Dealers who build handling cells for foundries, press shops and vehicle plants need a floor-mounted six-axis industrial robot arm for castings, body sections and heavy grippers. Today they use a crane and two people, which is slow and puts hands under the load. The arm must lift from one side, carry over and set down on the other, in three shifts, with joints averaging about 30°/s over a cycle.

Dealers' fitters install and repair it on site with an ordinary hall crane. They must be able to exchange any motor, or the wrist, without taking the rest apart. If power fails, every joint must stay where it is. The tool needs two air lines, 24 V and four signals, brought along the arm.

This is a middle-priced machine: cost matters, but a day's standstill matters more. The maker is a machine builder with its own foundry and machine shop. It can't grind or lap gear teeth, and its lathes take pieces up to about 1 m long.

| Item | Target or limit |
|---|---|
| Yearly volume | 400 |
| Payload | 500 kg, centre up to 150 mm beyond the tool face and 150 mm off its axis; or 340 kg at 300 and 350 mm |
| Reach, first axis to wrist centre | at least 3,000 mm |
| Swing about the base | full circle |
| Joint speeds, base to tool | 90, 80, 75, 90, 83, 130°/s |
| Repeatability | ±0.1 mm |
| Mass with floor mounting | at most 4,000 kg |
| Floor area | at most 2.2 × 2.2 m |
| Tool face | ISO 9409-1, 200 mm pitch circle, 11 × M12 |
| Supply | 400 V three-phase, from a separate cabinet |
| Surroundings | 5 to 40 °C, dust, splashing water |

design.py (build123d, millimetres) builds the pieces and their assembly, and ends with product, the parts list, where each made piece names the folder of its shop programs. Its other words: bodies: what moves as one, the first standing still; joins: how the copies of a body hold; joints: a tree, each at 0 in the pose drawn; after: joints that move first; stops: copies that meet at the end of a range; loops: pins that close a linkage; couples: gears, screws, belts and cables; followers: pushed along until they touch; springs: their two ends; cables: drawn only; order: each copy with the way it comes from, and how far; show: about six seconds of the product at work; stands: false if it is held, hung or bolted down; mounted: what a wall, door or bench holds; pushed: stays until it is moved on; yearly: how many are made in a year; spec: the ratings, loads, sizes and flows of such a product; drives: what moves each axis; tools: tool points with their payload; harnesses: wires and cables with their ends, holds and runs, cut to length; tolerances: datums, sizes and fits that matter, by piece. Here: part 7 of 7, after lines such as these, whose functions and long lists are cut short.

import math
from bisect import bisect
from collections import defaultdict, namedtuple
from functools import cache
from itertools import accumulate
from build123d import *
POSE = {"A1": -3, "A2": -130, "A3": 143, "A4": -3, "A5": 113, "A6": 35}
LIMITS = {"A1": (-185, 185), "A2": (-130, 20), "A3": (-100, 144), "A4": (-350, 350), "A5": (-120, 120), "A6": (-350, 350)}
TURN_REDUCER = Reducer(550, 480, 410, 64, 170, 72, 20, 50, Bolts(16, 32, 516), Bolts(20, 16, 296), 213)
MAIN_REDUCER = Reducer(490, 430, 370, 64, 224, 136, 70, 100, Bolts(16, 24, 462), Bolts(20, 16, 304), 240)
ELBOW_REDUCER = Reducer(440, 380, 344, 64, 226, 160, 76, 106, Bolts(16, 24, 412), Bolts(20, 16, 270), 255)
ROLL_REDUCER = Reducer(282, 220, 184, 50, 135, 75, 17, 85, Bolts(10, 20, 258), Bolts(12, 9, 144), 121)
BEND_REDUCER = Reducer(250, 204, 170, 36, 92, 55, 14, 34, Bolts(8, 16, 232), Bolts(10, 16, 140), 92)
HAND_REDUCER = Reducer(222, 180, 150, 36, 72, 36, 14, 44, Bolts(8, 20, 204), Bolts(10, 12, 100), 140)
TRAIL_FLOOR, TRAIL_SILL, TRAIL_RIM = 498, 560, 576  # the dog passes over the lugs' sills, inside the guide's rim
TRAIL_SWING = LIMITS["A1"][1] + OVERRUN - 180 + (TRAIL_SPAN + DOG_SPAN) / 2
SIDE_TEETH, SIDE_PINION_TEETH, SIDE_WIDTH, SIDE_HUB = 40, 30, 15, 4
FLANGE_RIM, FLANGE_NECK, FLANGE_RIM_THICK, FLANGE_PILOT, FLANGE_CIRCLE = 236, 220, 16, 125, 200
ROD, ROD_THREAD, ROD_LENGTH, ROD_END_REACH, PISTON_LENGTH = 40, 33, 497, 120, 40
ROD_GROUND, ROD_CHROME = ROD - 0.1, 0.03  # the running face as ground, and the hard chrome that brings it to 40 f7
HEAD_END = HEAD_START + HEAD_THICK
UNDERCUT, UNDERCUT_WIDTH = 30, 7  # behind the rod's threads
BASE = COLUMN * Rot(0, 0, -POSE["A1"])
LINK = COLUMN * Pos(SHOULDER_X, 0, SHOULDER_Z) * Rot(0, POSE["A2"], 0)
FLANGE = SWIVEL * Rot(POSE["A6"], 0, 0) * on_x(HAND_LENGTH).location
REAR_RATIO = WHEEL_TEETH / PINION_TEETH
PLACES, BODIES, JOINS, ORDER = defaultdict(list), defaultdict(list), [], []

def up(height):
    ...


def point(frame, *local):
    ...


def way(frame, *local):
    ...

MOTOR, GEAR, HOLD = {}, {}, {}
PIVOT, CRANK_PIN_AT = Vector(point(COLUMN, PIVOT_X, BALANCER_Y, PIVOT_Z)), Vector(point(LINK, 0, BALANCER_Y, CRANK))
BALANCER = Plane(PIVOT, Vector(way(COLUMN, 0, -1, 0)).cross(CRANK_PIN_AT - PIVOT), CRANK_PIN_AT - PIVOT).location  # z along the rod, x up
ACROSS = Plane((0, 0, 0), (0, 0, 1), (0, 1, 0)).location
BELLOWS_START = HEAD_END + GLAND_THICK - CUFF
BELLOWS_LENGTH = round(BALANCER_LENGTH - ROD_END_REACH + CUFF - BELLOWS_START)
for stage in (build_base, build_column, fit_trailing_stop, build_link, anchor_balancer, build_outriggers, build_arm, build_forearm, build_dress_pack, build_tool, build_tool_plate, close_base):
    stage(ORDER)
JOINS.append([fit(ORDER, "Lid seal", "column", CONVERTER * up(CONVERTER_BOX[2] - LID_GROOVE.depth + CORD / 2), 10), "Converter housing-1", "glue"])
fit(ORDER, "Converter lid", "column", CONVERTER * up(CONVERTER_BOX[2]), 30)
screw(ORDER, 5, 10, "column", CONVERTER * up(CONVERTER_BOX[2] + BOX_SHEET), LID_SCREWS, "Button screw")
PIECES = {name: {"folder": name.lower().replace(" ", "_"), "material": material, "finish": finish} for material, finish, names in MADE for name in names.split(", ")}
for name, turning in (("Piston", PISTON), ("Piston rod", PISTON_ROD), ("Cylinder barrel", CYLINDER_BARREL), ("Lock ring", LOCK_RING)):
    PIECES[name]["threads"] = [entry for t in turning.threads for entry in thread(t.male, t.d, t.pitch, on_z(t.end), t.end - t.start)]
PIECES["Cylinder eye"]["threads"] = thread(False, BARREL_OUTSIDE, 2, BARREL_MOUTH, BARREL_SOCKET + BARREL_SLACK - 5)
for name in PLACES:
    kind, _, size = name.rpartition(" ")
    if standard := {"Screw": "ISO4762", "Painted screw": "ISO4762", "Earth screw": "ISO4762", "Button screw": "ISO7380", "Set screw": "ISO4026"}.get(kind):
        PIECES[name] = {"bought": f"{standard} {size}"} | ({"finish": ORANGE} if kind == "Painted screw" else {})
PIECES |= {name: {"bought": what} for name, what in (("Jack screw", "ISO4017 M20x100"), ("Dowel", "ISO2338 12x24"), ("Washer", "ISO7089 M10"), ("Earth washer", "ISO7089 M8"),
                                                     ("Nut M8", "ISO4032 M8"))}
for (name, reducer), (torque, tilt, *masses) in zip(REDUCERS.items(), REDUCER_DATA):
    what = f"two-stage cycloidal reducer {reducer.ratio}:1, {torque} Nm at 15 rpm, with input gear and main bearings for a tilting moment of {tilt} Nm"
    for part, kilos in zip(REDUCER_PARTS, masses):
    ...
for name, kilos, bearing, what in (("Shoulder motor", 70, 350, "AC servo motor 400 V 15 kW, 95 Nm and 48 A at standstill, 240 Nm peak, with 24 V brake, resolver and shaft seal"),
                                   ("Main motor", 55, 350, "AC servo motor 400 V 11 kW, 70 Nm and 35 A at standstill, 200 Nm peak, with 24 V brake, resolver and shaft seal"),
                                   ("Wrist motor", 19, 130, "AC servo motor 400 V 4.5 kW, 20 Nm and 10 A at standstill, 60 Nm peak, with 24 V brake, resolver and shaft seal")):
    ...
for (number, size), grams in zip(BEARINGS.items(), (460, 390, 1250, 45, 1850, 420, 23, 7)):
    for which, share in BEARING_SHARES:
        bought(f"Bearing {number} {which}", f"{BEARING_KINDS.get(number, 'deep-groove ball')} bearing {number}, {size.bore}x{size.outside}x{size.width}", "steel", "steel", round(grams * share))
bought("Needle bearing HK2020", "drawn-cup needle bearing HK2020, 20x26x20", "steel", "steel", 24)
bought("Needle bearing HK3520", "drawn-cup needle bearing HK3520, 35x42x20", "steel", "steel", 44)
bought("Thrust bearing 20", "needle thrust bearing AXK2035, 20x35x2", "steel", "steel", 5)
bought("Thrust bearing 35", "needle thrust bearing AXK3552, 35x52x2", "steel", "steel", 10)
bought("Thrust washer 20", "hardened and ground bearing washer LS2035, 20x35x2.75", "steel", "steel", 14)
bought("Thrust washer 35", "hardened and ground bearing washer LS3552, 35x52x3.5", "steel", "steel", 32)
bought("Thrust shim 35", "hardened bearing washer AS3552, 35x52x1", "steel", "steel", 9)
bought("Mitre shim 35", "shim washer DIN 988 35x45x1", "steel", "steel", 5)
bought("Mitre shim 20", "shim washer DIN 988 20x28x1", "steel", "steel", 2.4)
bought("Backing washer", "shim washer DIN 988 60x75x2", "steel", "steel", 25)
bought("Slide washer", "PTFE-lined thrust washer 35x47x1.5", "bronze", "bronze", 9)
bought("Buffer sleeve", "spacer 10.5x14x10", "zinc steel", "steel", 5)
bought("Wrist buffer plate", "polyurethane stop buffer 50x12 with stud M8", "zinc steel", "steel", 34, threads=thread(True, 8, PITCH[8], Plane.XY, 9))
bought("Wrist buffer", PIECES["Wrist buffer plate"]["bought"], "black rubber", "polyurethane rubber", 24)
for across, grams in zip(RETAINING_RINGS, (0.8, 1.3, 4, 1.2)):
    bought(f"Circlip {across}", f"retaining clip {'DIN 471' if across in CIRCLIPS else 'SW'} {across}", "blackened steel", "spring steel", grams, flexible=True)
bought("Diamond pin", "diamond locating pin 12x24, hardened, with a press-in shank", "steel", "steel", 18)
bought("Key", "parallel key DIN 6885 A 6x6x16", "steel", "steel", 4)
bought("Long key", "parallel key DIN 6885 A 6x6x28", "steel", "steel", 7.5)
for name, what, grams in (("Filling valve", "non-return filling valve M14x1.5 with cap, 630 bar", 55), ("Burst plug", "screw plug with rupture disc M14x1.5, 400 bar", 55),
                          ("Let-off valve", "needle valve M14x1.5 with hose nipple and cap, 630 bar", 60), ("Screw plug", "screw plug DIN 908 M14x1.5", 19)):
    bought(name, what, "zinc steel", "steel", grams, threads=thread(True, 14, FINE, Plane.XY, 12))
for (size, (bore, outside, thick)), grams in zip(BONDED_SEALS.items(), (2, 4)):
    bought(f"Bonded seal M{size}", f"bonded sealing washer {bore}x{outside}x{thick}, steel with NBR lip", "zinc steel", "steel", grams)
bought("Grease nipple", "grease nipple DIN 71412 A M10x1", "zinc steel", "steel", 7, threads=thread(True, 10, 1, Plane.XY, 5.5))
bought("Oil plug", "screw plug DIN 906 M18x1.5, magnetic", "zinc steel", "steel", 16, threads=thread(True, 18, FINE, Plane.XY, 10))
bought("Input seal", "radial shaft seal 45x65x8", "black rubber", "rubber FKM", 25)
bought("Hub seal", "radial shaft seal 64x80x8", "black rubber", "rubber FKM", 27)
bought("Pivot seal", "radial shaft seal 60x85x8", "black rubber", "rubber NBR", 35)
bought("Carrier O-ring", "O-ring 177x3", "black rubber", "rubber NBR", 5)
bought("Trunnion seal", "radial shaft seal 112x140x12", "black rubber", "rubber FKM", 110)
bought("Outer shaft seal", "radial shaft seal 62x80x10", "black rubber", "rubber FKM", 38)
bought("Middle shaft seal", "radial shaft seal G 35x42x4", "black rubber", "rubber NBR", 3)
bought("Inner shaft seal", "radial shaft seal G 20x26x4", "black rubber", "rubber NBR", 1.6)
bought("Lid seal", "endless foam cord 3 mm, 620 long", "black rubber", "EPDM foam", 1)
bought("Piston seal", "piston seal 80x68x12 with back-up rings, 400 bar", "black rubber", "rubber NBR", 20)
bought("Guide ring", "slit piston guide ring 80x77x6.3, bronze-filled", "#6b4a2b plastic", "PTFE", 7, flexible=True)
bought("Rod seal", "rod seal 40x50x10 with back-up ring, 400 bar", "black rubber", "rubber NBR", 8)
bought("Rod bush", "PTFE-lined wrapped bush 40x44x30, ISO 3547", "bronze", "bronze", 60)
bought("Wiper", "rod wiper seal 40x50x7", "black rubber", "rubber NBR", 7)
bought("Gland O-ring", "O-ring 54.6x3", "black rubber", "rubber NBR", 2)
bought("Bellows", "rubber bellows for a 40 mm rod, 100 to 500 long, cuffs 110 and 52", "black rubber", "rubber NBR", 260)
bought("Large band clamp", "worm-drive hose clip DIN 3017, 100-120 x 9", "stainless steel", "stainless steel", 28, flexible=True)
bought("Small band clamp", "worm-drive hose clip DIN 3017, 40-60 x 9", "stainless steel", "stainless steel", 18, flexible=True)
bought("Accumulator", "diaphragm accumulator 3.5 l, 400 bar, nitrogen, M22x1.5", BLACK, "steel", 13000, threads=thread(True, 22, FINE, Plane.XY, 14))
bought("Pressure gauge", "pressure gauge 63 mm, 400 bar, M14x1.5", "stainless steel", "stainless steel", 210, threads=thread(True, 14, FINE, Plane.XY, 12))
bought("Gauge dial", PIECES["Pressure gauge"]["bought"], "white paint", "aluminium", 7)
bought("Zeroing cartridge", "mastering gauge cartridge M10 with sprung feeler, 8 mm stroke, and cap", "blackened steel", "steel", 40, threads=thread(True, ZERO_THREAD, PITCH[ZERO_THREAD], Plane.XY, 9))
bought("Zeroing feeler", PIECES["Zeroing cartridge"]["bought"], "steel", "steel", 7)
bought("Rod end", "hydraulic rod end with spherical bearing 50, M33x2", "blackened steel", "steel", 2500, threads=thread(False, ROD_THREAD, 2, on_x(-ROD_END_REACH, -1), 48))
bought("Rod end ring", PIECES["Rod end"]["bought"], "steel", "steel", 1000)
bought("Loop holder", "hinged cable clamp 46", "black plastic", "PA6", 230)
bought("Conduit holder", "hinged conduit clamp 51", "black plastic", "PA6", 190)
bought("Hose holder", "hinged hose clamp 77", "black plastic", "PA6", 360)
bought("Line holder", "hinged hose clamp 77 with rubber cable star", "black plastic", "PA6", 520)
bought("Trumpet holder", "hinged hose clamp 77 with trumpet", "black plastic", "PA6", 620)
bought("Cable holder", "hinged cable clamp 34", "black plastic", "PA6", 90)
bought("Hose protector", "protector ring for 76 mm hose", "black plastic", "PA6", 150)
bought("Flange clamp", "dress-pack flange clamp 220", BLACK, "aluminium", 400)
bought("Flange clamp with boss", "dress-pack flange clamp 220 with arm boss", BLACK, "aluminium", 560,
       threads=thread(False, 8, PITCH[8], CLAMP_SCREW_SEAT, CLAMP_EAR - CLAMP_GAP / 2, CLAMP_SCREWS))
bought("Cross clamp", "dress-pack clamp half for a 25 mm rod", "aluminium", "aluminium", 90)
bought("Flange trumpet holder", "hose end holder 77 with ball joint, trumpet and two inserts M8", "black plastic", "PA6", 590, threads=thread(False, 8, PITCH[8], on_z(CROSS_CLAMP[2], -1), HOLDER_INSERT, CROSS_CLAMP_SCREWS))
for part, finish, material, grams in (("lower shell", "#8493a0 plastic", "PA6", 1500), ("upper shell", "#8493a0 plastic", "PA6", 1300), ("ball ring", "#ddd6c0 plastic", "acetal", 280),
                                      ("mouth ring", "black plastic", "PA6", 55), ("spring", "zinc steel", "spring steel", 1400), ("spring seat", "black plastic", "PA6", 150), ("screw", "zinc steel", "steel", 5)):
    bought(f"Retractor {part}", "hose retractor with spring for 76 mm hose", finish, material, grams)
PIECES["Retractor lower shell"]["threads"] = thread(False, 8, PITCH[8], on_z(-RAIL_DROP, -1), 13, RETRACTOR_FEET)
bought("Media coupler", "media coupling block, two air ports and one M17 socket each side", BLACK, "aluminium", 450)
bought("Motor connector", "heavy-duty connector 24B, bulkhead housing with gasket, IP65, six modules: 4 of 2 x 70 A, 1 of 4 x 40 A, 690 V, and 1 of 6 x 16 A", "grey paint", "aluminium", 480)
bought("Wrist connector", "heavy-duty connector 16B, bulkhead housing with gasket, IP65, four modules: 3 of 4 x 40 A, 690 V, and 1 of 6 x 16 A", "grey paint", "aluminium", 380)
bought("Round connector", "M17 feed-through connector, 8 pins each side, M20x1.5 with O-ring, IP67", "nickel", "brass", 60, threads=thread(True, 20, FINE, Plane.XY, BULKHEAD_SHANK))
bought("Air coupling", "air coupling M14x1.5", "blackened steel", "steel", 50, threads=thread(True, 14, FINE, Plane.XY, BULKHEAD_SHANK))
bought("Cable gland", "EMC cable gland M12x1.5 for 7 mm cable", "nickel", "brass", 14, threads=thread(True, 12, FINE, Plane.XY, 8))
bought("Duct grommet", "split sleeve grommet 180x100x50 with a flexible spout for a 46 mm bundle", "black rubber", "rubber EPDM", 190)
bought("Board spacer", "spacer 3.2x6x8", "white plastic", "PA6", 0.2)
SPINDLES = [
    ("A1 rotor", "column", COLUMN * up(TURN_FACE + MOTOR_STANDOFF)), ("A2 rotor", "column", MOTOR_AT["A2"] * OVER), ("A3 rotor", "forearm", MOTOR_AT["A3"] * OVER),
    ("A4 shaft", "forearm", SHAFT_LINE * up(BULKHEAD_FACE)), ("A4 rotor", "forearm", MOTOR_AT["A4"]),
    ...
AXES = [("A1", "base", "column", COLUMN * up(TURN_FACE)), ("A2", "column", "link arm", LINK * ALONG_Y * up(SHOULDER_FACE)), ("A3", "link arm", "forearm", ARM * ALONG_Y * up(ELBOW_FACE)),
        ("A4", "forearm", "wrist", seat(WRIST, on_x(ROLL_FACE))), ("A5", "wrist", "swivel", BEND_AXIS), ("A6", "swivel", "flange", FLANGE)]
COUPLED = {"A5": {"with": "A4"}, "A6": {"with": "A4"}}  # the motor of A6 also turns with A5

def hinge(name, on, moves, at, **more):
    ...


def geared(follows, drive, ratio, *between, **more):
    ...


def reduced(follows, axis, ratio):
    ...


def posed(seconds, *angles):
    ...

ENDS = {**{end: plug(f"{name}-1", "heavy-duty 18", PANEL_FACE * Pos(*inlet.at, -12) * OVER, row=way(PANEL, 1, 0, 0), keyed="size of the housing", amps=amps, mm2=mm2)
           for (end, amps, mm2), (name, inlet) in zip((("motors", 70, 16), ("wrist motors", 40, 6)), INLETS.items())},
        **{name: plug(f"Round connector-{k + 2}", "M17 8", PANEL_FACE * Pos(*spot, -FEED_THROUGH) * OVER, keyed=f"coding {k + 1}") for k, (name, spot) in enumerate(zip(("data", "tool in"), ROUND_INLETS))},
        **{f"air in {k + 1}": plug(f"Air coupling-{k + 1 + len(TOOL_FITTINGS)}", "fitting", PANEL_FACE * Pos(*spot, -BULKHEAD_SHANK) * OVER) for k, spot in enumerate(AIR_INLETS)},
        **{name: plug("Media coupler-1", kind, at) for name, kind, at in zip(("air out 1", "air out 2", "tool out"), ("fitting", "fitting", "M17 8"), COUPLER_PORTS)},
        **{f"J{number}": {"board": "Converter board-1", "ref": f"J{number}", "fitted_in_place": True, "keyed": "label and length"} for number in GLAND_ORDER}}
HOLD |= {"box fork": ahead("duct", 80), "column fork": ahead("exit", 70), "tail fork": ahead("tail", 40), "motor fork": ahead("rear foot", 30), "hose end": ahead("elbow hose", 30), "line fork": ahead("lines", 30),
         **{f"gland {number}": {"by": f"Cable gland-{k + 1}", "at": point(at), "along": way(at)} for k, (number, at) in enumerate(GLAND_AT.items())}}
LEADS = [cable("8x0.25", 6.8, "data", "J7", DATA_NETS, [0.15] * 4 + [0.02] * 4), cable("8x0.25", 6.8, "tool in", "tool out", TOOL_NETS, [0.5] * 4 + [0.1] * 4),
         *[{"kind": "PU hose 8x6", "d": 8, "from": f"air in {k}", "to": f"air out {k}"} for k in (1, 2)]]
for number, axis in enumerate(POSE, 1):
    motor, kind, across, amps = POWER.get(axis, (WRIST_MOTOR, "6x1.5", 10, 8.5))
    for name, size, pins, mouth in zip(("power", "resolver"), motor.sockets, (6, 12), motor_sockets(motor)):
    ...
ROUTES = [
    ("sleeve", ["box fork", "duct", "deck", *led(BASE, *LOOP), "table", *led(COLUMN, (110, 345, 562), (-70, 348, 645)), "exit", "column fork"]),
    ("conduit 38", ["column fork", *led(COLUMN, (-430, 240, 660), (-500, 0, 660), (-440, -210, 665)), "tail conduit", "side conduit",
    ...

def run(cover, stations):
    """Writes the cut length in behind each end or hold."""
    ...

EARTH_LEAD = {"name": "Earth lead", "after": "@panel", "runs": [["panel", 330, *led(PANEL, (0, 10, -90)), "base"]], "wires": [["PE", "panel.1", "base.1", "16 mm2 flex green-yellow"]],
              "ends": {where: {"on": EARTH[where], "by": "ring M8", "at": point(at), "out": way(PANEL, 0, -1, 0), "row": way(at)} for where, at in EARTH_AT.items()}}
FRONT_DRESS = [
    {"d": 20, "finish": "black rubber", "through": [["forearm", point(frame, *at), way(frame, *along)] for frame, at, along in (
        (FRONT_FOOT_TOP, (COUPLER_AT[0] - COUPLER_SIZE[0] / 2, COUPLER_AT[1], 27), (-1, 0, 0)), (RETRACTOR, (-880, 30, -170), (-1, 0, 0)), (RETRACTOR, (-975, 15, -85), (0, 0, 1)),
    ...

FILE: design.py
ROD_TRACK = [ROD_GROUND / 2, 0, ROD_LENGTH / 2]  # on the piston rod's running face

product = {
    "name": "Six-axis heavy-payload industrial robot",
    "yearly": 400,
    "pieces": PIECES,
    "bodies": dict(BODIES),
    "joins": JOINS,
    "joints": [
        # The ranges are the controller's. A1, A2, A3 and A5 have buffered stops behind them.
        *[hinge(axis, on, moves, at, range=[limit - POSE[axis] for limit in LIMITS[axis]]) for axis, on, moves, at in AXES],
        *[hinge(body, on, body, at) for body, on, at in SPINDLES],
        hinge("trailing stop", "base", "trailing stop", BASE * up(TRAIL_FLOOR), range=[-TRAIL_SWING, TRAIL_SWING]),
        hinge("balancer swing", "column", "cylinder", BALANCER * ACROSS),
        {"name": "balancer stroke", "type": "slide", "on": "cylinder", "moves": "rod", "at": point(BALANCER, 0, 0, HEAD_END), "axis": way(BALANCER), "range": [-30, 295]},  # as A2 works it; the barrel allows -40 to 310
    ],
    "followers": [{"joint": "trailing stop", "between": ["Trailing stop-1", "Rotating column-1"], "pushed": True}],
    "stops": [{"joint": "trailing stop", "at": side * TRAIL_SWING, "between": ["Trailing stop-1", f"Stop pad-{k}"]} for k, side in ((1, -1), (2, 1))],
    "loops": [{"between": ["rod", "link arm"], "at": list(CRANK_PIN_AT), "axis": way(LINK, 0, 1, 0)}],
    # The bellows only stretches with the rod. The spring is the accumulators' nitrogen, which pulls the rod in through the oil
    "springs": [{"copy": "Bellows-1", "from": ["cylinder", point(BALANCER, 0, 0, BELLOWS_START)], "to": ["rod", point(BALANCER, 0, 0, BELLOWS_START + BELLOWS_LENGTH)]}],
    "couples": [
        reduced("A1 rotor", "A1", TURN_REDUCER.ratio),
        reduced("A2 rotor", "A2", -MAIN_REDUCER.ratio),
        reduced("A3 rotor", "A3", -ELBOW_REDUCER.ratio),
        reduced("A4 shaft", "A4", ROLL_REDUCER.ratio),
        geared("A4 rotor", "A4 shaft", -REAR_RATIO, "Long pinion-1", "Rear wheel-1"),
        reduced("A5 input", "A5", -BEND_REDUCER.ratio),
        geared("A5 front idler", "A5 input", -1, "Idler gear-3", "End gear-1"),
        geared("A5 rear idler", "A5 front idler", -1, "Idler gear-2", "Idler gear-3"),
        geared("A5 cross", "A5 rear idler", -SIDE_TEETH / SIDE_PINION_TEETH, "Side pinion-1", "Idler gear-2"),
        geared("A5 shaft", "A5 cross", -1, "Bend mitre shaft-1", "Bend cross shaft-1"),
        geared("A5 rotor", "A5 shaft", -REAR_RATIO, "Short pinion-1", "Rear wheel-2"),
        reduced("A6 pinion", "A6", HAND_REDUCER.ratio),
        geared("A6 sleeve", "A6 pinion", 1, "Hand mitre sleeve-1", "Hand mitre pinion-1"),
        geared("A6 idler", "A6 sleeve", -1, "Idler gear-1", "Side gear-2"),
        geared("A6 cross", "A6 idler", -1, "Side gear-1", "Idler gear-1"),
        geared("A6 shaft", "A6 cross", -1, "Hand mitre gear-1", "Hand cross shaft-1"),
        geared("A5 rotor cage", "A4", -REAR_RATIO, "Short pinion-1", "Rear wheel-2"),
        geared("A6 idler cage", "A5", -1, "Idler gear-1", "Side gear-2"),
        geared("A6 cross cage", "A6 idler cage", -1, "Side gear-1", "Idler gear-1"),
        geared("A6 shaft cage", "A6 cross cage", -1, "Hand mitre gear-1", "Hand cross shaft-1"),
    ],
    # Rated is the reducer's torque at 5 rpm, the mean of a handling cycle (1.39 x that at 15 rpm, for the same life), or the motor's standstill torque x ratio x 0.85, whichever is less.
    # The amplifiers hold the peak within the reducer's starting and stopping torque.
    # Load diagram, which A5 sets: 500 kg with its centre up to 150 beyond the flange and 150 off its axis, and 340 kg up to 300 beyond and 350 off.
    "drives": [{"joint": axis, "by": MOTOR[axis][:2], "rated": rated, "peak": peak, "speed": speed, "brake": True} | COUPLED.get(axis, {}) for axis, rated, peak, speed in (
        ("A1", 12000, 22000, 90), ("A2", 17400, 31250, 80), ("A3", 15000, 22500, 75), ("A4", 3590, 6750, 90), ("A5", 2500, 4500, 83), ("A6", 1670, 3000, 130))],
    "tools": [{"on": "Tool flange-1", "at": point(FLANGE), "payload_kg": 500}],
    "harnesses": [{"name": "Robot harness", "after": "Duct grommet-1", "ends": ENDS, "holds": HOLD, "runs": [run(*route) for route in ROUTES], "cables": LEADS}, EARTH_LEAD],
    "cables": FRONT_DRESS,
    "order": ORDER,
    "tolerances": {"Piston rod": {"general": "ISO 2768-mK", "datums": [[(UNDERCUT + ROD) / 4, 0, 0], ROD_TRACK], "features": [{"at": ROD_TRACK, "size": "js6", "ra": 0.2}]}},
    "show": [posed(1.5, 40, -80, 95, 0, 75, 0), posed(1, 40, -55, 90, 0, 55, 0), posed(1, 40, -85, 80, 0, 95, 0), posed(2, -60, -90, 60, 90, 40, 180),
             posed(1.5, -60, -50, 85, 0, 55, 90), posed(2, *POSE.values())],
    "stands": False,
    "mounted": ["Floor plate-1"],  # by floor anchors, which are left out
    "spec": {"volts": 400, "mates": [["Tool flange-1", f"PCD {FLANGE_CIRCLE}"]], "grams": 2410000 + 905000 + 30000},  # robot with extension, floor plate, and dress pack with adapter (estimated)
}
